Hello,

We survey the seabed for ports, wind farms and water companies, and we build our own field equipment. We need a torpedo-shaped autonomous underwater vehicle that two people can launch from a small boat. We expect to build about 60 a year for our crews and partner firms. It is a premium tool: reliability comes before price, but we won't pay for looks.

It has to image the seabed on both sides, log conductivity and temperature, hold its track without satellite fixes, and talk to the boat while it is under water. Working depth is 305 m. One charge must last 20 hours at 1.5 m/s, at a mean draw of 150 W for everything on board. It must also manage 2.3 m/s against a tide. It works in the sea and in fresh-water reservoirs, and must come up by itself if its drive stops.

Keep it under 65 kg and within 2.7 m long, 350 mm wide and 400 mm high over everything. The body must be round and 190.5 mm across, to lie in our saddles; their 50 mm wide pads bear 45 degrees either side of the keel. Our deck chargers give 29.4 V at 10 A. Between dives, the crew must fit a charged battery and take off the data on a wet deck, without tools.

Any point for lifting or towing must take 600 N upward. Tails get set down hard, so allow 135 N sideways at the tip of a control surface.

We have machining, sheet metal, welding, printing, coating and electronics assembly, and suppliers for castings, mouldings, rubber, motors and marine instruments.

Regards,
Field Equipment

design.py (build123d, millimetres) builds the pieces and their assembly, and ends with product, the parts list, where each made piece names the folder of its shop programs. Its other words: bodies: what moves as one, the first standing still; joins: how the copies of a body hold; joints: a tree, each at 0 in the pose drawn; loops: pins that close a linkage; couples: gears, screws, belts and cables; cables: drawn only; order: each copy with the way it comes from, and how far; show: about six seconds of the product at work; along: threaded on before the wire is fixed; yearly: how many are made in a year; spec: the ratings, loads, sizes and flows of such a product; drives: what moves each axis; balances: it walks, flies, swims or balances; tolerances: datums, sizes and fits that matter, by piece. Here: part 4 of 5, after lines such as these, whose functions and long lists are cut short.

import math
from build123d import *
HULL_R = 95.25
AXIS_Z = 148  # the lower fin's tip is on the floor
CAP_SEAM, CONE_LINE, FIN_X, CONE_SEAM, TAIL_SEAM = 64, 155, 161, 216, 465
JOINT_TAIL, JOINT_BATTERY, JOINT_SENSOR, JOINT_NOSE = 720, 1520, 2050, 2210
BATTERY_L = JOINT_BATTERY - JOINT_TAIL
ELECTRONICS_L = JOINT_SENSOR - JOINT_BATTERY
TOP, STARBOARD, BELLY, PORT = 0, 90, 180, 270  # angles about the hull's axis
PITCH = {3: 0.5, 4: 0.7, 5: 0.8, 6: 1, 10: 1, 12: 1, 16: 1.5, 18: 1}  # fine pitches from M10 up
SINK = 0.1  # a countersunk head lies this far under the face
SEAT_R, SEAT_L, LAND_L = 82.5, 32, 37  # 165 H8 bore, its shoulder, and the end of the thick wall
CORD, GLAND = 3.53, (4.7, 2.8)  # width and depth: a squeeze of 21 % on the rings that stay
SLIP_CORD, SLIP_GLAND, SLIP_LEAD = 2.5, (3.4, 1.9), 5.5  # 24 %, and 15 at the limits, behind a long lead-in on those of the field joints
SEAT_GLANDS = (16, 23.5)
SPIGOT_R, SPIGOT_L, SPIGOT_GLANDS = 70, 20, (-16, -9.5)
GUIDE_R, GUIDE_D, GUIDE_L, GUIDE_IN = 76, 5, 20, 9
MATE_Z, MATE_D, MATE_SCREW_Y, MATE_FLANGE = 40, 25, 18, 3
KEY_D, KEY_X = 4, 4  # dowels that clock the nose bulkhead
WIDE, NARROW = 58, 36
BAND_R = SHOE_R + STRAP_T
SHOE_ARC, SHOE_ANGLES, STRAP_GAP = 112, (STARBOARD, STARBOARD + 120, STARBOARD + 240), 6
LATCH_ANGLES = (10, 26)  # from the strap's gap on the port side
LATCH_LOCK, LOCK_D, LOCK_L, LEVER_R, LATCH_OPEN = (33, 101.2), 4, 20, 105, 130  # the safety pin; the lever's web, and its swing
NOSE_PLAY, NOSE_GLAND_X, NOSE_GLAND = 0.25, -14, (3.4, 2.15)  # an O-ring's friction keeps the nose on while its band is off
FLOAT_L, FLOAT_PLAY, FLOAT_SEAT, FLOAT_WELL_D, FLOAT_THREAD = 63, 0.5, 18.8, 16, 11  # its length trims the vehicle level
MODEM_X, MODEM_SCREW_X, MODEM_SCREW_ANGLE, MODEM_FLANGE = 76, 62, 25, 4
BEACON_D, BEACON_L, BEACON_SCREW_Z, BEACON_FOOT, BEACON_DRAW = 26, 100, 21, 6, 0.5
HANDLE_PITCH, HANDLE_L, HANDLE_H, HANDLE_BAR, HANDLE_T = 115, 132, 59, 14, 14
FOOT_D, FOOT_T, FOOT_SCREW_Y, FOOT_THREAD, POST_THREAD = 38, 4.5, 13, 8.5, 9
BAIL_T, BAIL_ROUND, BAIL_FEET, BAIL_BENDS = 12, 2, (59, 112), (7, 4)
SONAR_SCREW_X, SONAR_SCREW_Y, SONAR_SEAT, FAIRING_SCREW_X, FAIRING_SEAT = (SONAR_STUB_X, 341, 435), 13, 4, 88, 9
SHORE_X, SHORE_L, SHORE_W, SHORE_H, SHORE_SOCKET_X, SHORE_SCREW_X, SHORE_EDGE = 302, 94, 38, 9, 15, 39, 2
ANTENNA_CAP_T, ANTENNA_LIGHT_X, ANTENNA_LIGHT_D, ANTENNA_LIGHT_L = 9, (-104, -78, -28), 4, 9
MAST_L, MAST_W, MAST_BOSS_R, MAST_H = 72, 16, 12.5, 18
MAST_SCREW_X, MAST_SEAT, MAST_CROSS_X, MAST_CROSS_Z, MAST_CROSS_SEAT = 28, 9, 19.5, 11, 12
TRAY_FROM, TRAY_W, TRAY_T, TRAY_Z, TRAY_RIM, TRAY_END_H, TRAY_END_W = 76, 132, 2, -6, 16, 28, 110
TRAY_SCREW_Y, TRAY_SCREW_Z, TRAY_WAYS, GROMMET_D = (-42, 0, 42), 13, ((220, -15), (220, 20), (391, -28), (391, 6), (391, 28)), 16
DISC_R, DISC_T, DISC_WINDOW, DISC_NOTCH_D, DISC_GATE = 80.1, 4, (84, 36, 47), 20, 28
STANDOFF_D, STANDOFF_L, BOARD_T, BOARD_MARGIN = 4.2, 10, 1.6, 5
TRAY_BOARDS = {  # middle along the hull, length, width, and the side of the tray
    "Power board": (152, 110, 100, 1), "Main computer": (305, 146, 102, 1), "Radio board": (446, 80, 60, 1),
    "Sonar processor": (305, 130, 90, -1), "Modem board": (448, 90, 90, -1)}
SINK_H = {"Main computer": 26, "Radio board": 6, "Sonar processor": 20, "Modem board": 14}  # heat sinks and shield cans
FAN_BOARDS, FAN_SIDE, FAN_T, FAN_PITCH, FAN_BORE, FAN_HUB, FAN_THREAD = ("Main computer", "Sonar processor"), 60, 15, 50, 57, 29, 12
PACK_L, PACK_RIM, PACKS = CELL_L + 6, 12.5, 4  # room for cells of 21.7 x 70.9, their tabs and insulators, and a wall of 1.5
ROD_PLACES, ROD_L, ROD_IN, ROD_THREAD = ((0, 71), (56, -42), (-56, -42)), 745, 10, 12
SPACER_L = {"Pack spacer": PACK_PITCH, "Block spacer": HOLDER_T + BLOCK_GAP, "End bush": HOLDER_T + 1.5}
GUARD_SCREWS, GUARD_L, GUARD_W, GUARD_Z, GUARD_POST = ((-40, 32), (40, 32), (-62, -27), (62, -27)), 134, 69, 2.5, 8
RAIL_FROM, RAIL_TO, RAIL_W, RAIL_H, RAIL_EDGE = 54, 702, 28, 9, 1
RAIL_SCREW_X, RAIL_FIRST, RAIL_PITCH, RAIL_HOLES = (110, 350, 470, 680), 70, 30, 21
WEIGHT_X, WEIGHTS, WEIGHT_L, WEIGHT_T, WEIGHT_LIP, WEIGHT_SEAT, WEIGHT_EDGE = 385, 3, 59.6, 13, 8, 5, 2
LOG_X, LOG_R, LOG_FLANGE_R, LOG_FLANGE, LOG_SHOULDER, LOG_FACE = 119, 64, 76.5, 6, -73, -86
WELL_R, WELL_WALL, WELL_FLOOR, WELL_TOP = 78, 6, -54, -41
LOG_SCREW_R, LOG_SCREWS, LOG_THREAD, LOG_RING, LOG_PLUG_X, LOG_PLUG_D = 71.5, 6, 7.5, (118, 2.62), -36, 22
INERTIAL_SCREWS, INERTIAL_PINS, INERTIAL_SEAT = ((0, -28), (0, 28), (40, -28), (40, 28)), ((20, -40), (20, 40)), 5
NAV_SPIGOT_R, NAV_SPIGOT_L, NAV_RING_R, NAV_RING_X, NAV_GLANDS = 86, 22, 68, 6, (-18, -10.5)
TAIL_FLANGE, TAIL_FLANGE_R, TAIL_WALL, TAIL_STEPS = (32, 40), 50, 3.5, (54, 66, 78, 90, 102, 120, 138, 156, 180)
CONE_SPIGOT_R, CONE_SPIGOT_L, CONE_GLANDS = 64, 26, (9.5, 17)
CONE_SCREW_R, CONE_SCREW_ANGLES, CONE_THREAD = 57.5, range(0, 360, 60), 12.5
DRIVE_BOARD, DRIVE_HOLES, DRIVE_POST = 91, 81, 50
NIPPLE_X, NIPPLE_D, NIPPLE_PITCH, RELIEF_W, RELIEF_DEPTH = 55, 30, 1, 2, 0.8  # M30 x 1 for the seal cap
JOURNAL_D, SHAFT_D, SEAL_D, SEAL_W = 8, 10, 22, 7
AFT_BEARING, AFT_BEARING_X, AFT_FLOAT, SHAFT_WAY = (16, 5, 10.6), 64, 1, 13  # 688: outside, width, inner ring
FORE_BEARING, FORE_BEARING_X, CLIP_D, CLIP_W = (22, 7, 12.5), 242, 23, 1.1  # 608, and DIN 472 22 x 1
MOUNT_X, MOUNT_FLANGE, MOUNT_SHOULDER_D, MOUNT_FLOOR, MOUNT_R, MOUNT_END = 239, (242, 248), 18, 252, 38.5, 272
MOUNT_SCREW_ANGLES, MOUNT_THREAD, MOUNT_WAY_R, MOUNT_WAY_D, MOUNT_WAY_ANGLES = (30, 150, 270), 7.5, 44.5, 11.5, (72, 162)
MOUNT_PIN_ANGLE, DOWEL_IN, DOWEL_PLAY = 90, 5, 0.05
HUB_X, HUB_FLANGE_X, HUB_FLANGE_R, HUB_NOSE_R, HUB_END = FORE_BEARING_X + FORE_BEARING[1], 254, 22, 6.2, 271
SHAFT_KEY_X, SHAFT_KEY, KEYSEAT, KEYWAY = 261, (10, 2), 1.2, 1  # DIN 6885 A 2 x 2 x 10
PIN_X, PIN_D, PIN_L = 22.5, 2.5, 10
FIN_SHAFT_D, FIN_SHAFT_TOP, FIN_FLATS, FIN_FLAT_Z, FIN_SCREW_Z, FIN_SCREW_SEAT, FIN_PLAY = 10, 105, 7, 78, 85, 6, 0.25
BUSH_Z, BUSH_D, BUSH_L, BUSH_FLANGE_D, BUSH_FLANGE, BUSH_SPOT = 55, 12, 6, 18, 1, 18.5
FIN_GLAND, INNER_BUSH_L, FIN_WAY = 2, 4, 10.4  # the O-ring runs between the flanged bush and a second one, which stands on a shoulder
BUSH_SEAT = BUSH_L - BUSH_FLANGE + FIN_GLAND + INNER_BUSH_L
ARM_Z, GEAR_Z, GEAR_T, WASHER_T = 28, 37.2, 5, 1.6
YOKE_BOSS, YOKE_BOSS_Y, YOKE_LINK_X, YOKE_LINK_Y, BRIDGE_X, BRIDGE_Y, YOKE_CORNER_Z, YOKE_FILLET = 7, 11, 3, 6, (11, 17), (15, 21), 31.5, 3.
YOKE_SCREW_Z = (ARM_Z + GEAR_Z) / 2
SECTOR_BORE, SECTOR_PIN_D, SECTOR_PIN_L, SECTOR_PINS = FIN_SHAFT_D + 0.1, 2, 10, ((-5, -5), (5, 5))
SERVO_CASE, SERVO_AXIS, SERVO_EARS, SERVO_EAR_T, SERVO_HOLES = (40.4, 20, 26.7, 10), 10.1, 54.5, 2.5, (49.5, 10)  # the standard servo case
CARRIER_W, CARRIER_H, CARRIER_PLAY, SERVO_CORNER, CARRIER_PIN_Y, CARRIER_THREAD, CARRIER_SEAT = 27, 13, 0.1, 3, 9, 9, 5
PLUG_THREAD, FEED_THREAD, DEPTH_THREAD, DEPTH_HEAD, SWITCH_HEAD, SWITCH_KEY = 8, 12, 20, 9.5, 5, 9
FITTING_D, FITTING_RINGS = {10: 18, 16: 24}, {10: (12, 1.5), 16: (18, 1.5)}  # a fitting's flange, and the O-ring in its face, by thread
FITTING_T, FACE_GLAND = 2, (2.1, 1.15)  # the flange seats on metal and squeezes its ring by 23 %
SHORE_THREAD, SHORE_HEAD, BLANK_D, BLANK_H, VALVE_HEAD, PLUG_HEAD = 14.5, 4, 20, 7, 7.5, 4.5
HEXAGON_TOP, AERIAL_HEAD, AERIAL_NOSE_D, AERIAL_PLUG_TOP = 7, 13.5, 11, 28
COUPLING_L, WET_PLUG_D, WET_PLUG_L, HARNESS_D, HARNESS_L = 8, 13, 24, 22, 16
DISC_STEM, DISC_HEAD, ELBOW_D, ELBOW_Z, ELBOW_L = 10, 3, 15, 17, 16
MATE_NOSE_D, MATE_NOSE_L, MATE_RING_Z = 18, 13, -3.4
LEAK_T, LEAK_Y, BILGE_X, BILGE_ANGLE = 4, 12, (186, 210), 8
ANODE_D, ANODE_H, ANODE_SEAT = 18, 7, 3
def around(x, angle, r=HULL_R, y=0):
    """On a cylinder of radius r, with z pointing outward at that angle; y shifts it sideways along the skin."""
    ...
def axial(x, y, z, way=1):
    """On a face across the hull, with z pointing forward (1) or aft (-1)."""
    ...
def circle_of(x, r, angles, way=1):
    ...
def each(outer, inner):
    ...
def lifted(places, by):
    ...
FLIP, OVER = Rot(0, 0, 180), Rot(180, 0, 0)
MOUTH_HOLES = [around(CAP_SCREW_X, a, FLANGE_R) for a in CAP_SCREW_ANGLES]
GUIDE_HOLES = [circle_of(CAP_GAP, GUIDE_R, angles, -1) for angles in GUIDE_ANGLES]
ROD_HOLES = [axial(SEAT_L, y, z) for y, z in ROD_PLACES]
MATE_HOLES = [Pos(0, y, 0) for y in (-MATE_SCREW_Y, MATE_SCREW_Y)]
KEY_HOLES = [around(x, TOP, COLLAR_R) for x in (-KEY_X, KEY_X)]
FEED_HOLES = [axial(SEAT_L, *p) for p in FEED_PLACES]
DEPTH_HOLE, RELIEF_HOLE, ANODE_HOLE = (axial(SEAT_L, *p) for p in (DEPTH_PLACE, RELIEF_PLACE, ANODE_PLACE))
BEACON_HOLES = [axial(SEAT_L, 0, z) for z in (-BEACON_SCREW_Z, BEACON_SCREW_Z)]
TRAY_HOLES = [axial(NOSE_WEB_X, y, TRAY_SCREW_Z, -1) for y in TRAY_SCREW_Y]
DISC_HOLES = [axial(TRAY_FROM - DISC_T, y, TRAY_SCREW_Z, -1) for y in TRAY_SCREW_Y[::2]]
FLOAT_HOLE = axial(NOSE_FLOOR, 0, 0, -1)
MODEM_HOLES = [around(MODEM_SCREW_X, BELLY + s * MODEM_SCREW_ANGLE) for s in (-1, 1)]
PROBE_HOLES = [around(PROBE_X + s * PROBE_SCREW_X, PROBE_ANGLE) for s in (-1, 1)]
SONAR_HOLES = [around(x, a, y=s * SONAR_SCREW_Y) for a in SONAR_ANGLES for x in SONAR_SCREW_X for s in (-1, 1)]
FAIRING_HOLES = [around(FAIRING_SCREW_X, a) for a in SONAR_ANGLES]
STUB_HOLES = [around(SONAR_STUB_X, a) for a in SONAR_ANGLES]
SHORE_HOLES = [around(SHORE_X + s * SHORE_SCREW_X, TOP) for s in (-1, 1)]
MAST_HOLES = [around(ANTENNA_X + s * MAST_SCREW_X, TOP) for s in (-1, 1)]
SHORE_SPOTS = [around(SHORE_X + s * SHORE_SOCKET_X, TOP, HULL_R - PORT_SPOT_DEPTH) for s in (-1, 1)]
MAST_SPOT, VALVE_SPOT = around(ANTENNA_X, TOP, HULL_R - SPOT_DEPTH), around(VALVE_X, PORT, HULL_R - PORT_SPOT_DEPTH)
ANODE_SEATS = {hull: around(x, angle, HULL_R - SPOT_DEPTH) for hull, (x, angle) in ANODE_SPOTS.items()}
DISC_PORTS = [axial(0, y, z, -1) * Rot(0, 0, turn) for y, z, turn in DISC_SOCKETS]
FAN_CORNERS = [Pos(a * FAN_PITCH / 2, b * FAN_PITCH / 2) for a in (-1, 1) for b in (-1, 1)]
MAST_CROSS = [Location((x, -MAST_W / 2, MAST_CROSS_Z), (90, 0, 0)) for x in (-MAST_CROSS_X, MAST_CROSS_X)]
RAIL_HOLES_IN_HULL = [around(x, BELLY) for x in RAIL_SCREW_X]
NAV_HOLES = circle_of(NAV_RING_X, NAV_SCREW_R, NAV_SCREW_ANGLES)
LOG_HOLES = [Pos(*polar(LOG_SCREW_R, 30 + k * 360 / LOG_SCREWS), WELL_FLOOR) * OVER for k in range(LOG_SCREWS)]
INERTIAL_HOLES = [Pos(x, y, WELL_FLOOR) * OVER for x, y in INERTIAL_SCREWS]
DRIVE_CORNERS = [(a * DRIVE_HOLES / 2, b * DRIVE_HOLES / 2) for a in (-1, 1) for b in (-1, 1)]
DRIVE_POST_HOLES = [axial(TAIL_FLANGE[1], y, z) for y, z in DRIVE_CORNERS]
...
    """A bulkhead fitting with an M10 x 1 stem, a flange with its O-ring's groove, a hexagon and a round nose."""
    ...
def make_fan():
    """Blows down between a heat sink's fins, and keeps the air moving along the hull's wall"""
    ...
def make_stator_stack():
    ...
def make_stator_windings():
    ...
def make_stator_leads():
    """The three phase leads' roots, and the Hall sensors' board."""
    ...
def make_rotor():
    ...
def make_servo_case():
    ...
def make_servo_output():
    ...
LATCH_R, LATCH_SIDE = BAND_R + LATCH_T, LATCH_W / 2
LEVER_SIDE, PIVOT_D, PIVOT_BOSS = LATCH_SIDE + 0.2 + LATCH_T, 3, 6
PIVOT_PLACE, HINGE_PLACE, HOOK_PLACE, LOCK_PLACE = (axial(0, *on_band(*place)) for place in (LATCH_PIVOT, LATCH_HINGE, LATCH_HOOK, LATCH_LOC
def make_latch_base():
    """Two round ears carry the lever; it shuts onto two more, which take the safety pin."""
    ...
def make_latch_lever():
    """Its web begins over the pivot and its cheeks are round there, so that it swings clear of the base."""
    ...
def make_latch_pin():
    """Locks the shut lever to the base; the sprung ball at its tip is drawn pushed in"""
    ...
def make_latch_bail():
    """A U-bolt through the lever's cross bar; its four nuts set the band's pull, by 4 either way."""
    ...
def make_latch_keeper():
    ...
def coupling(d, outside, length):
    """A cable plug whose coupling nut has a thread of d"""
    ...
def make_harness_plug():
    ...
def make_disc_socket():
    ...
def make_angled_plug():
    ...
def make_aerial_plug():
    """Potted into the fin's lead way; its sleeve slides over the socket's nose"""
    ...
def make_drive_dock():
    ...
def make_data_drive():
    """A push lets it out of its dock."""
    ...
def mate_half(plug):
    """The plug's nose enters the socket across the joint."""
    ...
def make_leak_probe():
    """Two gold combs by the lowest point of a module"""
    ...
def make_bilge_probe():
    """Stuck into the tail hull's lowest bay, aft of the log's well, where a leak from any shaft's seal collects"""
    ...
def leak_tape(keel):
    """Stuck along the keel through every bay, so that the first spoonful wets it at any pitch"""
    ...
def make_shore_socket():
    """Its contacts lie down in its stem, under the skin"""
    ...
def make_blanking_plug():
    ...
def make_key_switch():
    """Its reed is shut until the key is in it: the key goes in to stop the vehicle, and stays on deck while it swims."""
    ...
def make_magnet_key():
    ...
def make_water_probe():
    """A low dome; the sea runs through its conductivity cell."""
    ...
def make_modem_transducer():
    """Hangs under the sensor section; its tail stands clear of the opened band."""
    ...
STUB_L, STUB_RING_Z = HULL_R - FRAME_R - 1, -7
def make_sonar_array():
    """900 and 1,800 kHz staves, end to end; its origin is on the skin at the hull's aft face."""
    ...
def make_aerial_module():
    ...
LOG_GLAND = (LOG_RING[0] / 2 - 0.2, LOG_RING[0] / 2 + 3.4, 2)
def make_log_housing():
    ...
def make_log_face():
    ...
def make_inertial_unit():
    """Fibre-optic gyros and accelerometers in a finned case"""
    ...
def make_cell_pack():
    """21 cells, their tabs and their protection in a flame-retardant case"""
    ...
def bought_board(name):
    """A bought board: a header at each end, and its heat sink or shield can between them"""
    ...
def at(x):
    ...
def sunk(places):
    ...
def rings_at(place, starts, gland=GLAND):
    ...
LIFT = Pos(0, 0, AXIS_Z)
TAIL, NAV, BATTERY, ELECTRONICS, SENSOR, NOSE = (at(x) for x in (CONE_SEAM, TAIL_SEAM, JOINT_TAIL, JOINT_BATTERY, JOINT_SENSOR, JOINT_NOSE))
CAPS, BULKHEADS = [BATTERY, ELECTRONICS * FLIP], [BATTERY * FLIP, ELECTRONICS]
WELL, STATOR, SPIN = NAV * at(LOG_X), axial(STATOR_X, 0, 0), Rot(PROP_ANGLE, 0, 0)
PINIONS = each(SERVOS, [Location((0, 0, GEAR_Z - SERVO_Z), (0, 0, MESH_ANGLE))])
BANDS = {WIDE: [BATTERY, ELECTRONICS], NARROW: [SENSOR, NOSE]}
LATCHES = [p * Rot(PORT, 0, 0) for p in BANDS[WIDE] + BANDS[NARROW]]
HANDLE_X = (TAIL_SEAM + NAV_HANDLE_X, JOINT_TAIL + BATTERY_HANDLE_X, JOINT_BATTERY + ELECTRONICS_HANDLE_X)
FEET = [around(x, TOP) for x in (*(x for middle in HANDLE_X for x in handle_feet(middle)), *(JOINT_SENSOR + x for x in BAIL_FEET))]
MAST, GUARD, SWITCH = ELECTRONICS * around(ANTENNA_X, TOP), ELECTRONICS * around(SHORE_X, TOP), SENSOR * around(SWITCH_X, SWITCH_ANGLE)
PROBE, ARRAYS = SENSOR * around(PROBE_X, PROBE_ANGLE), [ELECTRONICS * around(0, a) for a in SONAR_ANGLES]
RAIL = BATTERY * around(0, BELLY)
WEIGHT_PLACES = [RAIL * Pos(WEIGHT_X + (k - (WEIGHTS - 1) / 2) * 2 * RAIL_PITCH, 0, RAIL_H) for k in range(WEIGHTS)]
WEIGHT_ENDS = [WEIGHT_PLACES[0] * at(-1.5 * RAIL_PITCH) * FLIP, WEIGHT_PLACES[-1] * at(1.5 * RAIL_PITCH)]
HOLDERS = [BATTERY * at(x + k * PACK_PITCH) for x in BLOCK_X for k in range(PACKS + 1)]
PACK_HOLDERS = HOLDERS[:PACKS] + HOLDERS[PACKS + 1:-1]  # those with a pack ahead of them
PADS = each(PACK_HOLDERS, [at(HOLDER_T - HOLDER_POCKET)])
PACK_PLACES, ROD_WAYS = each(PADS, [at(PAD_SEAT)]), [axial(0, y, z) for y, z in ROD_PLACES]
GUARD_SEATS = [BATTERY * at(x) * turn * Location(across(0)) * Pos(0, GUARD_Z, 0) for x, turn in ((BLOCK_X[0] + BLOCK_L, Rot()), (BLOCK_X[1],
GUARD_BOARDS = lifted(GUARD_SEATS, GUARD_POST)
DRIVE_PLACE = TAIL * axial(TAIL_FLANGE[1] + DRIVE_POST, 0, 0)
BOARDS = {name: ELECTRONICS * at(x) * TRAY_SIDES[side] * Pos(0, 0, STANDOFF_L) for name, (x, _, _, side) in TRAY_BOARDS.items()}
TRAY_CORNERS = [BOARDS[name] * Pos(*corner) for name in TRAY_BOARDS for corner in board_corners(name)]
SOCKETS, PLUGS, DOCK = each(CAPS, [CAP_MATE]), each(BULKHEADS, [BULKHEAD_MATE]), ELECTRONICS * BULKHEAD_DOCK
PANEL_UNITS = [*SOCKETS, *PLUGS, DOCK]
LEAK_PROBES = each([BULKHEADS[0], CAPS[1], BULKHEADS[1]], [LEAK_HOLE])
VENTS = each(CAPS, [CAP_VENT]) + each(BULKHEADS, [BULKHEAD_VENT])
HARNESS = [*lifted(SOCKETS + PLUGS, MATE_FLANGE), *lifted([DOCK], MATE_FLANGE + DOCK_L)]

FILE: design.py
FEEDS, AERIAL_FEED, SHORE, VALVE = each([SENSOR], FEED_HOLES), ELECTRONICS * MAST_SPOT, each([ELECTRONICS], SHORE_SPOTS), BATTERY * VALVE_SPOT
WET_PLUGS = lifted(FEEDS, HEXAGON_TOP)
SEALED = {"Fitting O-ring": VENTS + FEEDS + [AERIAL_FEED] + each([SENSOR], [RELIEF_HOLE, DEPTH_HOLE]), "Port O-ring": [*SHORE, VALVE]}  # the fittings' seats, by their rings
DISC = ELECTRONICS * at(TRAY_FROM - DISC_T)
DISC_SEATS = each([DISC], DISC_PORTS)
FANS = [BOARDS[name] * Pos(0, 0, BOARD_T + SINK_H[name]) for name in FAN_BOARDS]
ANODES = [hull * seat for hull, seat in zip((NAV, BATTERY, ELECTRONICS, SENSOR), ANODE_SEATS.values())] + [SENSOR * ANODE_HOLE]
ROD_ENDS = each(HOLDERS[-1:], ROD_WAYS)
CLAMP, LANYARD_EYE = SENSOR * axial(SEAT_L, 0, 0), SWITCH * Pos(0, 0, SWITCH_HEAD + SWITCH_KEY - 3)

PLACES = {
    "Tail cone": [at(0)], "Seal cap": [at(0)], "Motor mount": [at(0)], "Tail hull": [TAIL], "Navigation hull": [NAV],
    "Battery hull": [BATTERY], "Electronics hull": [ELECTRONICS], "Sensor hull": [SENSOR], "Nose cap": [NOSE],
    "Nose float": [NOSE], "Float washer": lifted([NOSE * FLOAT_HOLE], FLOAT_SEAT), "Float screw": lifted([NOSE * FLOAT_HOLE], FLOAT_SEAT + 1.2),
    "Battery cap": CAPS, "Mating bulkhead": BULKHEADS[:1], "Dock bulkhead": BULKHEADS[1:], "Nose bulkhead": [SENSOR],
    "Wide band shoe": each(BANDS[WIDE], [Rot(a, 0, 0) for a in SHOE_ANGLES]), "Wide band strap": BANDS[WIDE],
    "Narrow band shoe": each(BANDS[NARROW], [Rot(a, 0, 0) for a in SHOE_ANGLES]), "Narrow band strap": BANDS[NARROW],
    "Latch base": LATCHES, "Latch lever": LATCHES, "Latch bail": LATCHES, "Latch keeper": LATCHES, "Latch pin": lifted(each(LATCHES, [LOCK_PLACE]), LEVER_SIDE),
    "Band screw, thread lock": [p * around(x, a, BAND_R) for width in BANDS for p in BANDS[width] for x, a in strap_holes(width)],
    "Latch screw, thread lock": [p * around(0, s * a, LATCH_R) for p in LATCHES for s in (-1, 1) for a in LATCH_ANGLES],
    "Cap O-ring": [r for p in (*CAPS, *BULKHEADS, SENSOR * FLIP) for r in rings_at(p, SEAT_GLANDS)],
    "Joint O-ring": [r for p in CAPS for r in rings_at(p, SPIGOT_GLANDS, SLIP_GLAND)], "Nose O-ring": rings_at(NOSE, [NOSE_GLAND_X], NOSE_GLAND),
    "Hull O-ring": rings_at(NAV, NAV_GLANDS), "Cone O-ring": rings_at(TAIL, CONE_GLANDS),
    "Cap screw": sunk(each(CAPS + BULKHEADS, MOUTH_HOLES)),
    "Guide pin": lifted([cap * hole for cap, holes in zip(CAPS, GUIDE_HOLES) for hole in holes], -GUIDE_IN), "Key pin": lifted(each([SENSOR], KEY_HOLES), -KEY_D),
    "Blind-mate socket": SOCKETS, "Blind-mate plug": PLUGS, "Drive dock": [DOCK], "Data drive": [DOCK], "Harness plug": HARNESS,
    "Connector O-ring": lifted(PANEL_UNITS, MATE_RING_Z), "Connector screw, thread lock": lifted(each(PANEL_UNITS, MATE_HOLES), MATE_FLANGE),
    "Leak probe": LEAK_PROBES, "Leak probe screw": lifted(LEAK_PROBES, LEAK_T), "Bilge probe": [TAIL], "Battery leak tape": [BATTERY], "Electronics leak tape": [ELECTRONICS],
    **{name: lifted(seats, FACE_GLAND[1] / 2) for name, seats in SEALED.items()},
    "Relief valve": [VALVE], "Breather": VENTS, "Vacuum plug": [SENSOR * RELIEF_HOLE],
    "Bulkhead socket": FEEDS, "Wet plug": WET_PLUGS, "Aerial socket": [AERIAL_FEED], "Depth sensor": [SENSOR * DEPTH_HOLE],
    "Shore socket": SHORE, "Blanking plug": lifted(SHORE, SHORE_HEAD), "Anode": ANODES, "Anode screw": lifted(ANODES, ANODE_SEAT),
    # fins
    "Top fin": FINS[:1], "Fin": FINS[1:], "Fin shaft": FINS, "Fin screw, thread lock": sunk(each(FINS, [FIN_SCREW])), "Fin bush": FIN_PORTS,
    "Fin O-ring": lifted(FIN_PORTS, BUSH_FLANGE - BUSH_L - FIN_GLAND / 2), "Inner fin bush": lifted(FIN_PORTS, -BUSH_SEAT),
    "Yoke": [PAIRS[0], PAIRS[1] * FLIP], "Sector": lifted(PAIRS, GEAR_Z), "Sector pin": lifted(each(PAIRS, SECTOR_PIN_HOLES), GEAR_Z - SECTOR_PIN_L),
    "Yoke screw, thread lock": each(FINS, [axial(YOKE_BOSS, 0, YOKE_SCREW_Z)]),
    "Fin servo case": SERVOS, "Fin servo output": SERVOS, "Pinion": PINIONS, "Pinion screw, thread lock": lifted(PINIONS, GEAR_T),
    "Servo screw, thread lock": lifted(each(SERVOS, EAR_HOLES), SERVO_EAR_T), "Servo carrier": SERVOS,
    "Carrier screw, thread lock": lifted(MOUNT_SCREW_HOLES, -CARRIER_SEAT), "Carrier pin": lifted(each(SERVOS, CARRIER_PINS), -DOWEL_IN), "Mount pin": lifted([CONE_PIN_HOLE], -DOWEL_IN),
    # propeller drive
    "Propeller": [SPIN], "Propeller sleeve": [SPIN], "Propeller collar": [SPIN], "Propeller nut": [SPIN], "Propeller shaft": [SPIN], "Rotor hub": [SPIN],
    "Drive pin": [SPIN * around(PIN_X, STARBOARD, PIN_L / 2) * OVER], "Shaft key": [SPIN * around(SHAFT_KEY_X, PORT, JOURNAL_D / 2 - KEYSEAT)],
    "Shaft washer": [axial(HUB_END, 0, 0)], "Shaft nut": [axial(HUB_END + WASHER_T, 0, 0)],
    "Fore bearing inner": [axial(FORE_BEARING_X, 0, 0)], "Fore bearing outer": [axial(FORE_BEARING_X, 0, 0)], "Circlip": [axial(HUB_X, 0, 0)],
    "Aft bearing inner": [axial(AFT_BEARING_X, 0, 0)], "Aft bearing outer": [axial(AFT_BEARING_X, 0, 0)], "Shaft seal": [axial(NIPPLE_X + SEAL_W + 0.3, 0, 0, -1)],
    "Motor stator": [STATOR], "Motor windings": [STATOR], "Motor leads": [STATOR], "Motor rotor": [STATOR],
    "Mount screw, thread lock": sunk(circle_of(MOUNT_FLANGE[1], CONE_SCREW_R, MOUNT_SCREW_ANGLES)),
    "Cone screw": circle_of(CONE_SEAM + TAIL_FLANGE[1], CONE_SCREW_R, CONE_SCREW_ANGLES), "Hull screw": each([NAV], NAV_HOLES),
    "Drive board": [DRIVE_PLACE], "Drive board post": each([TAIL], DRIVE_POST_HOLES),
    # navigation
    "Doppler log housing": [WELL], "Doppler log face": [WELL], "Log O-ring": lifted([WELL], WELL_FLOOR - LOG_GLAND[2] / 2),
    "Log screw": lifted(each([WELL], LOG_HOLES), LOG_FLANGE), "Inertial unit": [WELL],
    "Inertial unit screw": lifted(each([WELL], INERTIAL_HOLES), -INERTIAL_SEAT), "Inertial unit pin": [WELL * Pos(x, y, WELL_TOP - DOWEL_IN) for x, y in INERTIAL_PINS],
    # battery
    "Pack holder": HOLDERS, "Pack pad": PADS, "Cell pack": PACK_PLACES, "Tie rod": lifted(each([BATTERY], ROD_HOLES), ROD_L - ROD_IN),
    "Pack spacer": each(PACK_HOLDERS, ROD_WAYS), "Block spacer": each([HOLDERS[PACKS]], ROD_WAYS), "End bush": ROD_ENDS, "Rod nut": lifted(ROD_ENDS, SPACER_L["End bush"]),
    "Protection board": GUARD_BOARDS, "Protection board post": each(GUARD_SEATS, [Pos(*c) for c in GUARD_CORNERS]),
    "Ballast rail": [RAIL], "Rail screw": lifted(each([BATTERY], RAIL_HOLES_IN_HULL), RAIL_H - SINK), "Trim weight": WEIGHT_PLACES, "Weight fairing": WEIGHT_ENDS,
    "Weight screw": lifted(each(WEIGHT_PLACES, [at(-RAIL_PITCH / 2), at(RAIL_PITCH / 2)]) + WEIGHT_ENDS, WEIGHT_SEAT),
    # electronics
    "Electronics tray": [ELECTRONICS], "Chassis disc": [DISC], "Tray standoff": lifted(TRAY_CORNERS, -STANDOFF_L),
    "Disc socket": DISC_SEATS, "Angled plug": lifted(DISC_SEATS, DISC_HEAD), "Fan": FANS, "Fan screw, thread lock": lifted(each(FANS, FAN_CORNERS), FAN_T),
    "Grommet": [ELECTRONICS * Pos(x, y, TRAY_Z + TRAY_T) for x, y in TRAY_WAYS],
    "Tray nut": each([ELECTRONICS], [p * Pos(0, 0, -DISC_T - TRAY_T) * OVER for p in DISC_HOLES]), "Disc screw": each([ELECTRONICS], DISC_HOLES),
    "Tray screw, thread lock": lifted(each([SENSOR], TRAY_HOLES), TRAY_T), **{name: [place] for name, place in BOARDS.items()},
    "Board screw": lifted([DRIVE_PLACE * Pos(z, y) for y, z in DRIVE_CORNERS] + each(GUARD_BOARDS, [Pos(*c) for c in GUARD_CORNERS]) + TRAY_CORNERS, BOARD_T),
    "Side-scan array": ARRAYS, "Array O-ring": lifted(each([ELECTRONICS], STUB_HOLES), STUB_RING_Z), "Array screw": lifted(each([ELECTRONICS], SONAR_HOLES), SONAR_SEAT),
    "Sonar fairing": ARRAYS, "Fairing screw": lifted(each([ELECTRONICS], FAIRING_HOLES), FAIRING_SEAT),
    "Port guard": [GUARD], "Guard screw": lifted(each([ELECTRONICS], SHORE_HOLES), SHORE_H - SINK),
    "Antenna foot": [MAST], "Antenna fin": [MAST], "Antenna cap": [MAST], "Aerial module": [MAST], "Aerial plug": [MAST], "Light pipe": each([MAST], light_places()),
    "Antenna foot screw": lifted(each([ELECTRONICS], MAST_HOLES), MAST_SEAT), "Antenna screw": lifted(each([MAST], MAST_CROSS), MAST_CROSS_SEAT - MAST_W / 2),
    # sensor section
    "Modem transducer": [SENSOR], "Transducer screw": lifted(each([SENSOR], MODEM_HOLES), MODEM_FLANGE),
    "Water probe": [PROBE], "Probe screw": lifted(each([SENSOR], PROBE_HOLES), SONAR_SEAT), "Key switch": [SWITCH], "Magnet key": lifted([SWITCH], SWITCH_HEAD),
    "Locator beacon": [CLAMP * Pos(0, BEACON_L / 2, BEACON_D / 2) * Rot(90, 0, 0)], "Beacon clamp": [CLAMP], "Beacon screw": lifted(each([SENSOR], BEACON_HOLES), BEACON_FOOT),
    # handles
    "Handle": [around(x, TOP, HULL_R + FOOT_T) for x in HANDLE_X], "Tow bail": [SENSOR * around(0, TOP, HULL_R + FOOT_T)], "Handle foot": FEET,
    "Post screw, thread lock": sunk([p * OVER for p in FEET]), "Foot screw": each(FEET, [Pos(0, s * FOOT_SCREW_Y, FOOT_T) for s in (-1, 1)]),
}
SCREWS = {  # those that clamp nylon, foam or potting also get thread lock, as do the propeller nut, the seal cap and the key switch
    "Band screw, thread lock": ("ISO7380", 3, 5), "Latch screw, thread lock": ("ISO7380", 3, 6), "Cap screw": ("ISO10642", 4, 14), "Connector screw, thread lock": ("ISO4762", 3, 8), "Leak probe screw": ("ISO4762", 3, 10),
    "Fin screw, thread lock": ("ISO10642", 3, 8), "Yoke screw, thread lock": ("ISO4762", 3, 12), "Pinion screw, thread lock": ("ISO7380", 3, 5), "Servo screw, thread lock": ("ISO7380", 3, 10), "Carrier screw, thread lock": ("ISO4762", 4, 16),
    "Mount screw, thread lock": ("ISO10642", 3, 12), "Cone screw": ("ISO4762", 4, 25), "Hull screw": ("ISO4762", 4, 35), "Log screw": ("ISO4762", 4, 12), "Inertial unit screw": ("ISO4762", 4, 16),
    "Rail screw": ("ISO10642", 4, 16), "Weight screw": ("ISO7380", 5, 12), "Disc screw": ("ISO7380", 4, 10), "Tray screw, thread lock": ("ISO4762", 4, 10), "Board screw": ("ISO4762", 3, 6),
    "Array screw": ("ISO7380", 4, 10), "Fairing screw": ("ISO7380", 4, 16), "Guard screw": ("ISO10642", 4, 16), "Antenna foot screw": ("ISO4762", 4, 16), "Antenna screw": ("ISO4762", 3, 16),
    "Transducer screw": ("ISO7380", 4, 10), "Probe screw": ("ISO7380", 3, 10), "Beacon screw": ("ISO4762", 4, 14), "Anode screw": ("ISO7380", 4, 10),
    "Post screw, thread lock": ("ISO10642", 5, 12), "Foot screw": ("ISO7380", 5, 12), "Float screw": ("ISO7380", 5, 30), "Fan screw, thread lock": ("ISO7380", 4, 25)}
O_RINGS = {"Cap O-ring": (159, CORD), "Joint O-ring": (136, SLIP_CORD), "Hull O-ring": (166, CORD), "Cone O-ring": (122, CORD), "Log O-ring": LOG_RING, "Fin O-ring": (FIN_SHAFT_D, 1.3),
           "Array O-ring": (9.5, 1.5), "Connector O-ring": (21.5, 2), "Nose O-ring": (162, SLIP_CORD), "Fitting O-ring": FITTING_RINGS[10], "Port O-ring": FITTING_RINGS[16]}
PINS = {"Guide pin": (GUIDE_D, GUIDE_L, 0), "Drive pin": (PIN_D, PIN_L, 0.25), "Sector pin": (SECTOR_PIN_D, SECTOR_PIN_L, 0.25),  # and where the grooves start
        **{name: (KEY_D, 2 * DOWEL_IN, 0) for name in ("Key pin", "Inertial unit pin", "Carrier pin", "Mount pin")}}


def laid(name, piece=None):
    """All copies of a piece in their places; screws, rings and pins are built from their tables."""
    if piece is None:
        piece = screw(*SCREWS[name]) if name in SCREWS else o_ring(*O_RINGS[name]) if name in O_RINGS else grooved_pin(*PINS[name])
    return [LIFT * place * piece for place in PLACES[name]]


if __name__ == "__main__":
    assembly = Compound(children=[
        *laid("Battery hull", make_battery_hull()),  # Battery hull
        *laid("Electronics hull", make_electronics_hull()),  # Electronics hull
        *laid("Sensor hull", make_sensor_hull()),  # Sensor hull
        *laid("Nose cap", make_nose_cap()),  # Nose cap
        *laid("Nose float", make_nose_float()),  # Nose float
        *laid("Float washer", ring(5.3, 15, 1.2)),  # Float washer
        *laid("Float screw"),  # Float screw
        *laid("Nose O-ring"),  # Nose O-ring
        *laid("Navigation hull", make_navigation_hull()),  # Navigation hull
        *laid("Tail hull", make_tail_hull()),  # Tail hull
        *laid("Tail cone", make_tail_cone()),  # Tail cone
        *laid("Seal cap", make_seal_cap()),  # Seal cap
        *laid("Battery cap", make_battery_cap()),  # Battery cap
        *laid("Mating bulkhead", make_mating_bulkhead()),  # Mating bulkhead
        *laid("Dock bulkhead", make_dock_bulkhead()),  # Dock bulkhead
        *laid("Nose bulkhead", make_nose_bulkhead()),  # Nose bulkhead
        *laid("Cap O-ring"),  # Cap O-ring
        *laid("Joint O-ring"),  # Joint O-ring
        *laid("Hull O-ring"),  # Hull O-ring
        *laid("Cone O-ring"),  # Cone O-ring
        *laid("Cap screw"),  # Cap screw
        *laid("Guide pin"),  # Guide pin
        *laid("Key pin"),  # Key pin
        *laid("Wide band shoe", make_wide_band_shoe()),  # Wide band shoe
        *laid("Wide band strap", make_wide_band_strap()),  # Wide band strap
        *laid("Narrow band shoe", make_narrow_band_shoe()),  # Narrow band shoe
        *laid("Narrow band strap", make_narrow_band_strap()),  # Narrow band strap
        *laid("Band screw, thread lock"),  # Band screw, thread lock

        *laid("Latch base", make_latch_base()),  # Latch base
        *laid("Latch lever", make_latch_lever()),  # Latch lever
        *laid("Latch bail", make_latch_bail()),  # Latch bail
        *laid("Latch keeper", make_latch_keeper()),  # Latch keeper
        *laid("Latch pin", make_latch_pin()),  # Latch pin
        *laid("Latch screw, thread lock"),  # Latch screw, thread lock
        *laid("Blind-mate socket", mate_half(False)),  # Blind-mate socket
        *laid("Blind-mate plug", mate_half(True)),  # Blind-mate plug
        *laid("Drive dock", make_drive_dock()),  # Drive dock
        *laid("Data drive", make_data_drive()),  # Data drive
        *laid("Harness plug", make_harness_plug()),  # Harness plug
        *laid("Connector O-ring"),  # Connector O-ring
        *laid("Connector screw, thread lock"),  # Connector screw, thread lock
        *laid("Leak probe", make_leak_probe()),  # Leak probe
        *laid("Leak probe screw"),  # Leak probe screw
        *laid("Bilge probe", make_bilge_probe()),  # Bilge probe
        *laid("Battery leak tape", leak_tape(BATTERY_KEEL)),  # Battery leak tape
        *laid("Electronics leak tape", leak_tape(ELECTRONICS_KEEL)),  # Electronics leak tape
        *laid("Fitting O-ring"),  # Fitting O-ring
        *laid("Port O-ring"),  # Port O-ring
        *laid("Relief valve", make_relief_valve()),  # Relief valve
        *laid("Breather", fitting(PLUG_THREAD, PLUG_HEAD)),  # Breather
        *laid("Vacuum plug", make_vent_plug()),  # Vacuum plug
        *laid("Bulkhead socket", fitting(FEED_THREAD, HEXAGON_TOP + COUPLING_L, 10)),  # Bulkhead socket
        *laid("Wet plug", coupling(10, WET_PLUG_D, WET_PLUG_L)),  # Wet plug
        *laid("Aerial socket", fitting(FEED_THREAD, AERIAL_HEAD, AERIAL_NOSE_D)),  # Aerial socket
        *laid("Shore socket", make_shore_socket()),  # Shore socket
        *laid("Blanking plug", make_blanking_plug()),  # Blanking plug
        *laid("Depth sensor", fitting(DEPTH_THREAD, DEPTH_HEAD)),  # Depth sensor
        *laid("Top fin", make_fin()),  # Top fin
        *laid("Fin", make_fin()),  # Fin
        *laid("Fin shaft", make_fin_shaft()),  # Fin shaft
        *laid("Fin screw, thread lock"),  # Fin screw, thread lock
        *laid("Fin bush", make_bush()),  # Fin bush
        *laid("Inner fin bush", make_inner_bush()),  # Inner fin bush
        *laid("Fin O-ring"),  # Fin O-ring
        *laid("Yoke", make_yoke()),  # Yoke
        *laid("Sector", make_sector()),  # Sector
        *laid("Sector pin"),  # Sector pin
        *laid("Yoke screw, thread lock"),  # Yoke screw, thread lock
        *laid("Servo carrier", make_servo_carrier()),  # Servo carrier
        *laid("Fin servo case", make_servo_case()),  # Fin servo case
        *laid("Fin servo output", make_servo_output()),  # Fin servo output
        *laid("Pinion", make_pinion()),  # Pinion
        *laid("Pinion screw, thread lock"),  # Pinion screw, thread lock
        *laid("Servo screw, thread lock"),  # Servo screw, thread lock
        *laid("Carrier pin"),  # Carrier pin
        *laid("Carrier screw, thread lock"),  # Carrier screw, thread lock
        *laid("Propeller", make_propeller()),  # Propeller
        *laid("Propeller sleeve", make_propeller_sleeve()),  # Propeller sleeve
        *laid("Propeller collar", make_propeller_collar()),  # Propeller collar
        *laid("Propeller nut", make_propeller_nut()),  # Propeller nut
        *laid("Propeller shaft", make_propeller_shaft()),  # Propeller shaft
        *laid("Drive pin"),  # Drive pin
        *laid("Shaft key", make_key()),  # Shaft key
        *laid("Rotor hub", make_rotor_hub()),  # Rotor hub
        *laid("Shaft washer", ring(6.4, 12, WASHER_T)),  # Shaft washer
        *laid("Shaft nut", lock_nut(6, 10, 5.2, 7)),  # Shaft nut
        *laid("Fore bearing inner", ring(JOURNAL_D, FORE_BEARING[2], FORE_BEARING[1])),  # Fore bearing inner
        *laid("Fore bearing outer", ring(FORE_BEARING[2] + 0.6, *FORE_BEARING[:2])),  # Fore bearing outer
        *laid("Circlip", make_circlip()),  # Circlip
        *laid("Aft bearing inner", ring(JOURNAL_D, AFT_BEARING[2], AFT_BEARING[1])),  # Aft bearing inner
        *laid("Aft bearing outer", ring(AFT_BEARING[2] + 0.6, *AFT_BEARING[:2])),  # Aft bearing outer
        *laid("Shaft seal", make_shaft_seal()),  # Shaft seal
        *laid("Motor mount", make_motor_mount()),  # Motor mount
        *laid("Motor stator", make_stator_stack()),  # Motor stator
        *laid("Motor windings", make_stator_windings()),  # Motor windings
        *laid("Motor leads", make_stator_leads()),  # Motor leads
        *laid("Motor rotor", make_rotor()),  # Motor rotor
        *laid("Mount screw, thread lock"),  # Mount screw, thread lock
        *laid("Mount pin"),  # Mount pin
        *laid("Cone screw"),  # Cone screw
        *laid("Hull screw"),  # Hull screw
        *laid("Drive board", make_drive_board()),  # Drive board
        *laid("Drive board post", hexagon_post(DRIVE_POST)),  # Drive board post
        *laid("Doppler log housing", make_log_housing()),  # Doppler log housing
        *laid("Doppler log face", make_log_face()),  # Doppler log face
        *laid("Log O-ring"),  # Log O-ring
        *laid("Log screw"),  # Log screw
        *laid("Inertial unit", make_inertial_unit()),  # Inertial unit
        *laid("Inertial unit screw"),  # Inertial unit screw
        *laid("Inertial unit pin"),  # Inertial unit pin
        *laid("Pack holder", make_pack_holder()),  # Pack holder
        *laid("Pack pad", make_pack_pad()),  # Pack pad
        *laid("Cell pack", make_cell_pack()),  # Cell pack
        *laid("Tie rod", turned(shank(5, ROD_L))),  # Tie rod
        *laid("Pack spacer", make_pack_spacer()),  # Pack spacer
        *laid("Block spacer", make_block_spacer()),  # Block spacer
        *laid("End bush", make_end_bush()),  # End bush
        *laid("Rod nut", lock_nut(5, 8, 4.7, 6.2)),  # Rod nut
        *laid("Protection board", make_protection_board()),  # Protection board
        *laid("Protection board post", hexagon_post(GUARD_POST)),  # Protection board post
        *laid("Ballast rail", make_ballast_rail()),  # Ballast rail
        *laid("Rail screw"),  # Rail screw
        *laid("Trim weight", make_trim_weight()),  # Trim weight
        *laid("Weight fairing", make_weight_fairing()),  # Weight fairing
        *laid("Weight screw"),  # Weight screw
        *laid("Electronics tray", make_electronics_tray()),  # Electronics tray
        *laid("Chassis disc", make_chassis_disc()),  # Chassis disc
        *laid("Disc socket", make_disc_socket()),  # Disc socket
        *laid("Angled plug", make_angled_plug()),  # Angled plug
        *laid("Tray standoff", ring(3, STANDOFF_D, STANDOFF_L)),  # Tray standoff
        *laid("Grommet", make_grommet()),  # Grommet
        *laid("Tray nut", make_clinch_nut()),  # Tray nut
        *laid("Disc screw"),  # Disc screw
        *laid("Tray screw, thread lock"),  # Tray screw, thread lock
        *laid("Power board", make_power_board()),  # Power board
        *laid("Main computer", bought_board("Main computer")),  # Main computer
        *laid("Radio board", bought_board("Radio board")),  # Radio board
        *laid("Sonar processor", bought_board("Sonar processor")),  # Sonar processor
        *laid("Modem board", bought_board("Modem board")),  # Modem board
        *laid("Board screw"),  # Board screw
        *laid("Fan", make_fan()),  # Fan
        *laid("Fan screw, thread lock"),  # Fan screw, thread lock
        *laid("Side-scan array", make_sonar_array()),  # Side-scan array
        *laid("Array O-ring"),  # Array O-ring
        *laid("Array screw"),  # Array screw
        *laid("Sonar fairing", make_sonar_fairing()),  # Sonar fairing
        *laid("Fairing screw"),  # Fairing screw
        *laid("Port guard", make_port_guard()),  # Port guard
        *laid("Guard screw"),  # Guard screw
        *laid("Antenna foot", make_antenna_foot()),  # Antenna foot
        *laid("Antenna fin", make_antenna_fin()),  # Antenna fin
        *laid("Antenna cap", make_antenna_cap()),  # Antenna cap
        *laid("Aerial module", make_aerial_module()),  # Aerial module
        *laid("Aerial plug", make_aerial_plug()),  # Aerial plug
        *laid("Light pipe", turned([(-ANTENNA_LIGHT_L, ANTENNA_LIGHT_D / 2), (0, ANTENNA_LIGHT_D / 2)])),  # Light pipe
        *laid("Antenna foot screw"),  # Antenna foot screw
        *laid("Antenna screw"),  # Antenna screw
        *laid("Modem transducer", make_modem_transducer()),  # Modem transducer
        *laid("Transducer screw"),  # Transducer screw
        *laid("Water probe", make_water_probe()),  # Water probe
        *laid("Probe screw"),  # Probe screw
        *laid("Key switch", make_key_switch()),  # Key switch
        *laid("Magnet key", make_magnet_key()),  # Magnet key
        *laid("Locator beacon", dowel(BEACON_D, BEACON_L)),  # Locator beacon
        *laid("Beacon clamp", make_beacon_clamp()),  # Beacon clamp
        *laid("Beacon screw"),  # Beacon screw
        *laid("Anode", make_anode()),  # Anode
        *laid("Anode screw"),  # Anode screw
        *laid("Handle", make_handle()),  # Handle
        *laid("Tow bail", make_tow_bail()),  # Tow bail
        *laid("Handle foot", make_handle_foot()),  # Handle foot
        *laid("Post screw, thread lock"),  # Post screw, thread lock
        *laid("Foot screw"),  # Foot screw
    ])


# ---------------------------------------------------------------- the product
def copies(name, start=-1, end=3000):
    """The copies of a piece between two stations."""
    return [f"{name}-{k}" for k, place in enumerate(PLACES[name], 1) if start <= place.position.X < end]


def place_of(copy):
    name, number = copy.rsplit("-", 1)
    return PLACES[name][int(number) - 1]


def point(place):
    return [round(v, 3) for v in (LIFT * place).position]


def way(place):
    return [round(v, 5) + 0.0 for v in Plane(place).z_dir]


def put(names, direction, travel):
    return {"put": names.split(", ") if isinstance(names, str) else names, "from": direction, "travel": travel}


def drive_in(names, travel=25, sign=1):
    """Each comes along its own axis; parallel ones share a step."""
    steps = {}
    for copy in names:
        steps.setdefault(tuple(sign * v + 0.0 for v in way(place_of(copy))), []).append(copy)
    return [put(group, list(direction), travel) for direction, group in steps.items()]


def seal_in(fittings, ring="Fitting O-ring"):
    """Threaded fittings, each with its O-ring greased into its flange."""
    steps, seats = [], SEALED[ring]
    for copy in fittings:
        k, outward = min(range(len(seats)), key=lambda k: (seats[k].position - place_of(copy).position).length) + 1, way(place_of(copy))
        steps += aside(copy.lower().replace("-", " "), [{"put": [copy]}, *drive_in([f"{ring}-{k}"], sign=-1)], outward, 25)
    return steps


def anode_steps(k):
    return [*drive_in([f"Anode-{k}"], 15), *drive_in([f"Anode screw-{k}"])]


def stretch(names):
    """Rings and straps are sprung open; the circlip is squeezed instead"""
    return [{"put": [copy], "in_place": "opened"} for copy in names]


def aside(name, steps, direction, travel):
    return [{"group": name, "steps": steps}, put(["@" + name], direction, travel)]


FORE, AFT, ABOVE, BELOW = [1, 0, 0], [-1, 0, 0], [0, 0, 1], [0, 0, -1]


def fin_pair(k):
    """The pieces of the rudder (1) or the elevator (2), inside the cone and outside it."""
    both = lambda name: [f"{name}-{2 * k - 1}", f"{name}-{2 * k}"]
    return {"yoke": [f"Yoke-{k}"], "sector": [f"Sector-{k}"], "pins": both("Sector pin"), "shafts": both("Fin shaft"), "screws": both("Yoke screw, thread lock"),
            "fins": ["Top fin-1", "Fin-1"] if k == 1 else ["Fin-2", "Fin-3"], "fin screws": both("Fin screw, thread lock")}


def fin_drive_steps(k):
    pair = fin_pair(k)
    pinned = [{"put": pair["yoke"]}, *drive_in(pair["sector"], 10), *drive_in(pair["pins"], 15)]
    return [*aside(f"yoke {k}", pinned, FORE, 110), *drive_in(pair["shafts"], 45), put(pair["screws"], FORE, 110)]


def servo_steps(k):
    """The k-th servo in its carrier, with its pinion."""
    some = lambda name, n: copies(name)[n * (k - 1):n * k]
    steps = [{"put": [f"Servo carrier-{k}"]}, *drive_in(some("Carrier pin", 2), 15), put([f"Fin servo case-{k}", f"Fin servo output-{k}"], way(SERVOS[k - 1]), 40),
             *(step for name, n in (("Servo screw, thread lock", 4), ("Pinion", 1), ("Pinion screw, thread lock", 1)) for step in drive_in(some(name, n)))]
    return [{"group": f"servo {k}", "steps": steps}, put([f"@servo {k}"], AFT, 90), *drive_in([f"Carrier screw, thread lock-{k}"], 40)]


def panel_steps(k, *parts):
    """The k-th panel unit goes in from the dry side with its ring on; the harness, drawn out of the hull by its service loops, is plugged onto it."""
    ringed = aside(parts[0].lower(), [{"put": list(parts)}, *stretch([f"Connector O-ring-{k}"])], way(PANEL_UNITS[k - 1]), 50)
    return ringed + drive_in([f"Connector screw, thread lock-{2 * k - j}" for j in (1, 0)], 60) + drive_in([f"Harness plug-{k}"], 30)


def end_steps(copy, k, start, end):
    """The k-th cap or bulkhead with its rings, connector, breather and leak probe."""
    near = lambda name: copies(name, start, end)
    steps = [{"put": [copy]}, *stretch(near("Cap O-ring")), *panel_steps(k, (copies("Blind-mate socket") + copies("Blind-mate plug"))[k - 1]), *seal_in([f"Breather-{k}"])]
    if copy.startswith("Battery cap"):
        steps += [*stretch([f"Joint O-ring-{2 * k - j}" for j in (1, 0)]), *drive_in([f"Guide pin-{2 * k - j}" for j in (1, 0)])]
    return steps + drive_in(near("Leak probe")) + drive_in(near("Leak probe screw"))


def handle_steps(copy):
    x = place_of(copy).position.X + BAIL_FEET[0] * copy.startswith("Tow")
    near = lambda name: copies(name, x - HANDLE_L / 2, x + HANDLE_L / 2)
    return [*aside(copy[:-2].lower() + " " + copy[-1], [{"put": [copy]}, put(near("Handle foot"), BELOW, 10), *drive_in(near("Post screw, thread lock"))], ABOVE, 20), *drive_in(near("Foot screw"), 15)]


def band_steps(k):
    x = LATCHES[k - 1].position.X
    near, size = lambda name: copies(name, x - WIDE, x + WIDE), "Wide" if k < 3 else "Narrow"
    latch = {**put([f"Latch {part}-{k}" for part in ("base", "lever", "bail")], way(LATCHES[k - 1]), 25), "turn": {"at": [x, 0, AXIS_Z], "axis": FORE, "angle": -1.4}}
    return [*drive_in(near(size + " band shoe"), 60), *stretch(near(size + " band strap")), *drive_in(near("Band screw, thread lock"), 10), *drive_in([f"Latch keeper-{k}"]), latch,
            *drive_in(near("Latch screw, thread lock"), 20), *drive_in([f"Latch pin-{k}"], LOCK_L + 2)]


def cell_steps(block):
    steps = [put([f"Pack holder-{(PACKS + 1) * block + 1}"], FORE, ROD_L)] * (block == 0)
    for k in range(1, PACKS + 1):
        n = PACKS * block + k
        bay = [f"Pack pad-{n}"], copies("Pack spacer")[len(ROD_WAYS) * (n - 1):len(ROD_WAYS) * n], [f"Cell pack-{n}"], [f"Pack holder-{n + block + 1}"]
        steps += [put(pieces, FORE, ROD_L) for pieces in bay]
    return steps


def guard_steps(k):
    x = GUARD_BOARDS[k - 1].position.X
    return [*drive_in(copies("Protection board post", x - 20, x + 20)), *drive_in([f"Protection board-{k}"]), *drive_in(copies("Board screw", x - 20, x + 20))]


MOTOR_STEPS = [{"put": ["Motor mount-1"]}, *servo_steps(1), *servo_steps(2), put("Fore bearing inner-1, Fore bearing outer-1", FORE, 40), *stretch(["Circlip-1"]), put("Propeller shaft-1", AFT, 130),
               *drive_in(["Shaft key-1"], 6), *aside("rotor", [{"put": ["Rotor hub-1"]}, put("Motor rotor-1", FORE, 20)], FORE, 40),
               put("Shaft washer-1", FORE, 20), put("Shaft nut-1", FORE, 20), put("Motor stator-1, Motor windings-1, Motor leads-1", FORE, 40)]
TAIL_STEPS_IN_ORDER = [
    {"put": ["Tail cone-1"]}, *drive_in(copies("Inner fin bush")), *drive_in(copies("Fin O-ring")), *drive_in(copies("Fin bush")), *drive_in(["Mount pin-1"]), *fin_drive_steps(2), *fin_drive_steps(1),
    *aside("drive unit", MOTOR_STEPS, FORE, 250), *drive_in(copies("Mount screw, thread lock"), 50),
    put("Aft bearing inner-1, Aft bearing outer-1", AFT, 70), put("Shaft seal-1", AFT, 70), put("Seal cap-1", AFT, 70), put("Propeller collar-1", AFT, 25),
    *drive_in(["Drive pin-1"], 20), *aside("propeller", [{"put": ["Propeller-1"]}, put("Propeller sleeve-1", FORE, 15)], AFT, 25), put("Propeller nut-1", AFT, 15),
    *stretch(copies("Cone O-ring")), put("Tail hull-1", FORE, 90), *drive_in(copies("Cone screw"), 240),
    *drive_in(copies("Drive board post"), 240), put("Drive board-1", FORE, 180), *drive_in(copies("Board screw", 0, JOINT_TAIL), 180),
    {"put": ["Bilge probe-1"], "path": [[0, 0, 30], [80, 0, 0]]},
    *drive_in(["Top fin-1", *copies("Fin")], 60), *drive_in(copies("Fin screw, thread lock"), 12),
    *aside("navigation hull", [{"put": ["Navigation hull-1"]}, put(copies("Inertial unit pin"), BELOW, 70), *stretch(copies("Hull O-ring"))], FORE, 40),
    *drive_in(copies("Hull screw"), 300), {"put": ["Inertial unit-1"], "path": [[0, 0, 6], [180, 0, 0]]}, *drive_in(copies("Inertial unit screw"), 70),
    *aside("Doppler log", [{"put": ["Doppler log housing-1", "Doppler log face-1"]}, put("Log O-ring-1", ABOVE, 30)], BELOW, 70), *drive_in(copies("Log screw"), 60),
    *aside("tail bulkhead", end_steps("Mating bulkhead-1", 3, JOINT_TAIL - 50, JOINT_TAIL), FORE, 60), *drive_in(copies("Cap screw", 0, JOINT_TAIL)), *handle_steps("Handle-1"), *anode_steps(1)]
STACK_STEPS = [
    *end_steps("Battery cap-1", 1, JOINT_TAIL, JOINT_TAIL + 50), put(copies("Tie rod"), FORE, 20), *cell_steps(0), *guard_steps(1), put(copies("Block spacer"), FORE, ROD_L),
    *aside("fore block's end", [{"put": [f"Pack holder-{PACKS + 2}"]}, *guard_steps(2)], FORE, ROD_L), *cell_steps(1), put(copies("End bush"), FORE, 25), put(copies("Rod nut"), FORE, 15)]
BATTERY_STEPS = [
    {"put": ["Battery hull-1"]}, {"put": ["Battery leak tape-1"], "path": [[0, 0, 20], [BATTERY_L, 0, 0]]}, *aside("cell stack", STACK_STEPS, AFT, BATTERY_L),
    *aside("fore cap", end_steps("Battery cap-2", 2, JOINT_BATTERY - 50, JOINT_BATTERY), FORE, 60), *drive_in(copies("Cap screw", JOINT_TAIL, JOINT_BATTERY)),
    put("Ballast rail-1", BELOW, 15), *drive_in(copies("Rail screw")), *drive_in(copies("Trim weight") + copies("Weight fairing")), *drive_in(copies("Weight screw")), *handle_steps("Handle-2"),
    *seal_in(["Relief valve-1"], "Port O-ring"), *anode_steps(2)]
CHASSIS_STEPS = [
    {"put": ["Nose bulkhead-1"]}, *stretch(copies("Cap O-ring", JOINT_SENSOR - 50)), *drive_in(copies("Key pin")),
    *seal_in(["Vacuum plug-1", *copies("Bulkhead socket"), "Depth sensor-1"]), *anode_steps(5),
    put("Locator beacon-1", FORE, 15), put("Beacon clamp-1", FORE, 35), *drive_in(copies("Beacon screw"), 45),
    *aside("tray", [{"put": ["Electronics tray-1"]}, *drive_in(copies("Tray standoff"), 25, -1), *drive_in(copies("Tray nut"), 8), *drive_in(copies("Grommet"), 8)], AFT, 70),
    {"put": copies("Tray screw, thread lock"), "path": [[-70, 0, 0], [0, 0, 90]]}, *drive_in([name + "-1" for name in TRAY_BOARDS], 90),
    *drive_in(copies("Board screw", JOINT_BATTERY), 90), *drive_in(copies("Fan")), *drive_in(copies("Fan screw, thread lock"), 35),
    put("Chassis disc-1", AFT, 15), *drive_in(copies("Disc screw")), *drive_in(copies("Disc socket"))]
ANTENNA_STEPS = [{"put": ["Antenna fin-1"]}, put("Aerial plug-1", BELOW, 35), put("Aerial module-1", ABOVE, 15), put("Antenna cap-1", ABOVE, 15), *drive_in(copies("Light pipe"), 15)]
ELECTRONICS_STEPS = [
    {"put": ["Electronics hull-1"]}, {"put": ["Electronics leak tape-1"], "path": [[0, 0, 20], [-ELECTRONICS_L, 0, 0]]},
    *(step for k in (1, 2) for step in aside(f"array {k}", [{"put": [f"Side-scan array-{k}"]}, *stretch([f"Array O-ring-{k}"])], way(ARRAYS[k - 1]), 25)),
    *drive_in(copies("Array screw")), *drive_in(copies("Sonar fairing")), *drive_in(copies("Fairing screw")),
    *seal_in(copies("Shore socket"), "Port O-ring"), *seal_in(["Aerial socket-1"]), put("Port guard-1", ABOVE, 15), *drive_in(copies("Guard screw")), *drive_in(copies("Blanking plug")), *anode_steps(3),
    put("Antenna foot-1", ABOVE, 20), *drive_in(copies("Antenna foot screw"), 35), *aside("antenna", ANTENNA_STEPS, ABOVE, 30), *drive_in(copies("Antenna screw")), *handle_steps("Handle-3"),
    *aside("chassis", CHASSIS_STEPS, FORE, ELECTRONICS_L), *drive_in(copies("Angled plug"), 80),
    *aside("electronics bulkhead", end_steps("Dock bulkhead-1", 4, JOINT_BATTERY, JOINT_BATTERY + 50) + panel_steps(5, "Drive dock-1", "Data drive-1"), AFT, 100),
    *drive_in(copies("Cap screw", JOINT_BATTERY))]
ORDER = [
    *TAIL_STEPS_IN_ORDER, *aside("battery module", BATTERY_STEPS, FORE, 40), *band_steps(1), *aside("electronics module", ELECTRONICS_STEPS, FORE, 40), *band_steps(2),
    put("Sensor hull-1", FORE, 70), *band_steps(3), put("Modem transducer-1", BELOW, 25), *drive_in(copies("Transducer screw")),
    *drive_in(["Water probe-1"]), *drive_in(copies("Probe screw")), *drive_in(["Key switch-1"]), *drive_in(copies("Wet plug"), 130), *handle_steps("Tow bail-1"), *anode_steps(4),
    *aside("nose", [{"put": ["Nose cap-1"]}, *stretch(["Nose O-ring-1"]), *(put(f"{name}-1", AFT, 180) for name in ("Nose float", "Float washer", "Float screw"))], FORE, 30), *band_steps(4), *drive_in(["Magnet key-1"], 12)]

ALLOY, STAINLESS, NYLON = "aluminium 6061-T6", "stainless steel 316", "PA12"
GREY, BLACK, ANODISED, ORANGE, DARK, BRIGHT = "#b9bdc1 paint", "#141518 paint", "#141518 anodised", "#f4560e plastic", "#1b1c20 plastic", "stainless steel"
MADE = {
    **{name: (ALLOY, GREY) for name in ("Tail hull", "Navigation hull", "Battery hull", "Electronics hull", "Sensor hull")},
    **{name: (ALLOY, ANODISED) for name in ("Tail cone", "Seal cap", "Wide band shoe", "Narrow band shoe", "Handle", "Tow bail", "Handle foot", "Ballast rail", "Port guard", "Antenna foot")},
    **{name: (ALLOY, "anodised aluminium") for name in ("Battery cap", "Mating bulkhead", "Dock bulkhead", "Nose bulkhead")},
    **{name: (ALLOY, "aluminium") for name in ("Motor mount", "Rotor hub", "Servo carrier", *SPACER_L)},
    **{name: (STAINLESS, BRIGHT) for name in ("Propeller shaft", "Propeller sleeve", "Propeller collar", "Fin shaft", "Sector")},
    **{name: ("stainless spring steel 301", BLACK) for name in ("Wide band strap", "Narrow band strap")},
    "Propeller nut": (STAINLESS, BLACK), "Trim weight": (STAINLESS, "#3c4248 paint"),
    **{name: (NYLON, ORANGE) for name in ("Top fin", "Antenna fin", "Antenna cap")},
    **{name: (NYLON, DARK) for name in ("Fin", "Propeller", "Sonar fairing", "Weight fairing", "Beacon clamp")},
    **{name: ("FR4", "green") for name in ("Power board", "Drive board", "Protection board")},
    "Nose cap": ("acetal (POM)", "#b3b09c plastic"), "Chassis disc": ("aluminium 5052-H32", "anodised aluminium"), "Pack holder": ("PC V0", "#3a3d42 plastic"),
    "Pinion": ("brass C360", "brass"), "Electronics tray": ("aluminium 5052-H32", "aluminium"), "Yoke": ("aluminium 7075-T6", "aluminium"), "Nose float": ("foam", "#d9c25a plastic"),
    "Pack pad": ("foam", "black rubber")}


def thread(male, d, start, end, pitch=None):
    return {"male": male, "d": d, "pitch": pitch or PITCH[d], "from": list(start), "to": list(end)}


def stem(length, d=10, *more):
    return {"threads": [thread(True, d, (0, 0, 0), (0, 0, -length)), *more]}
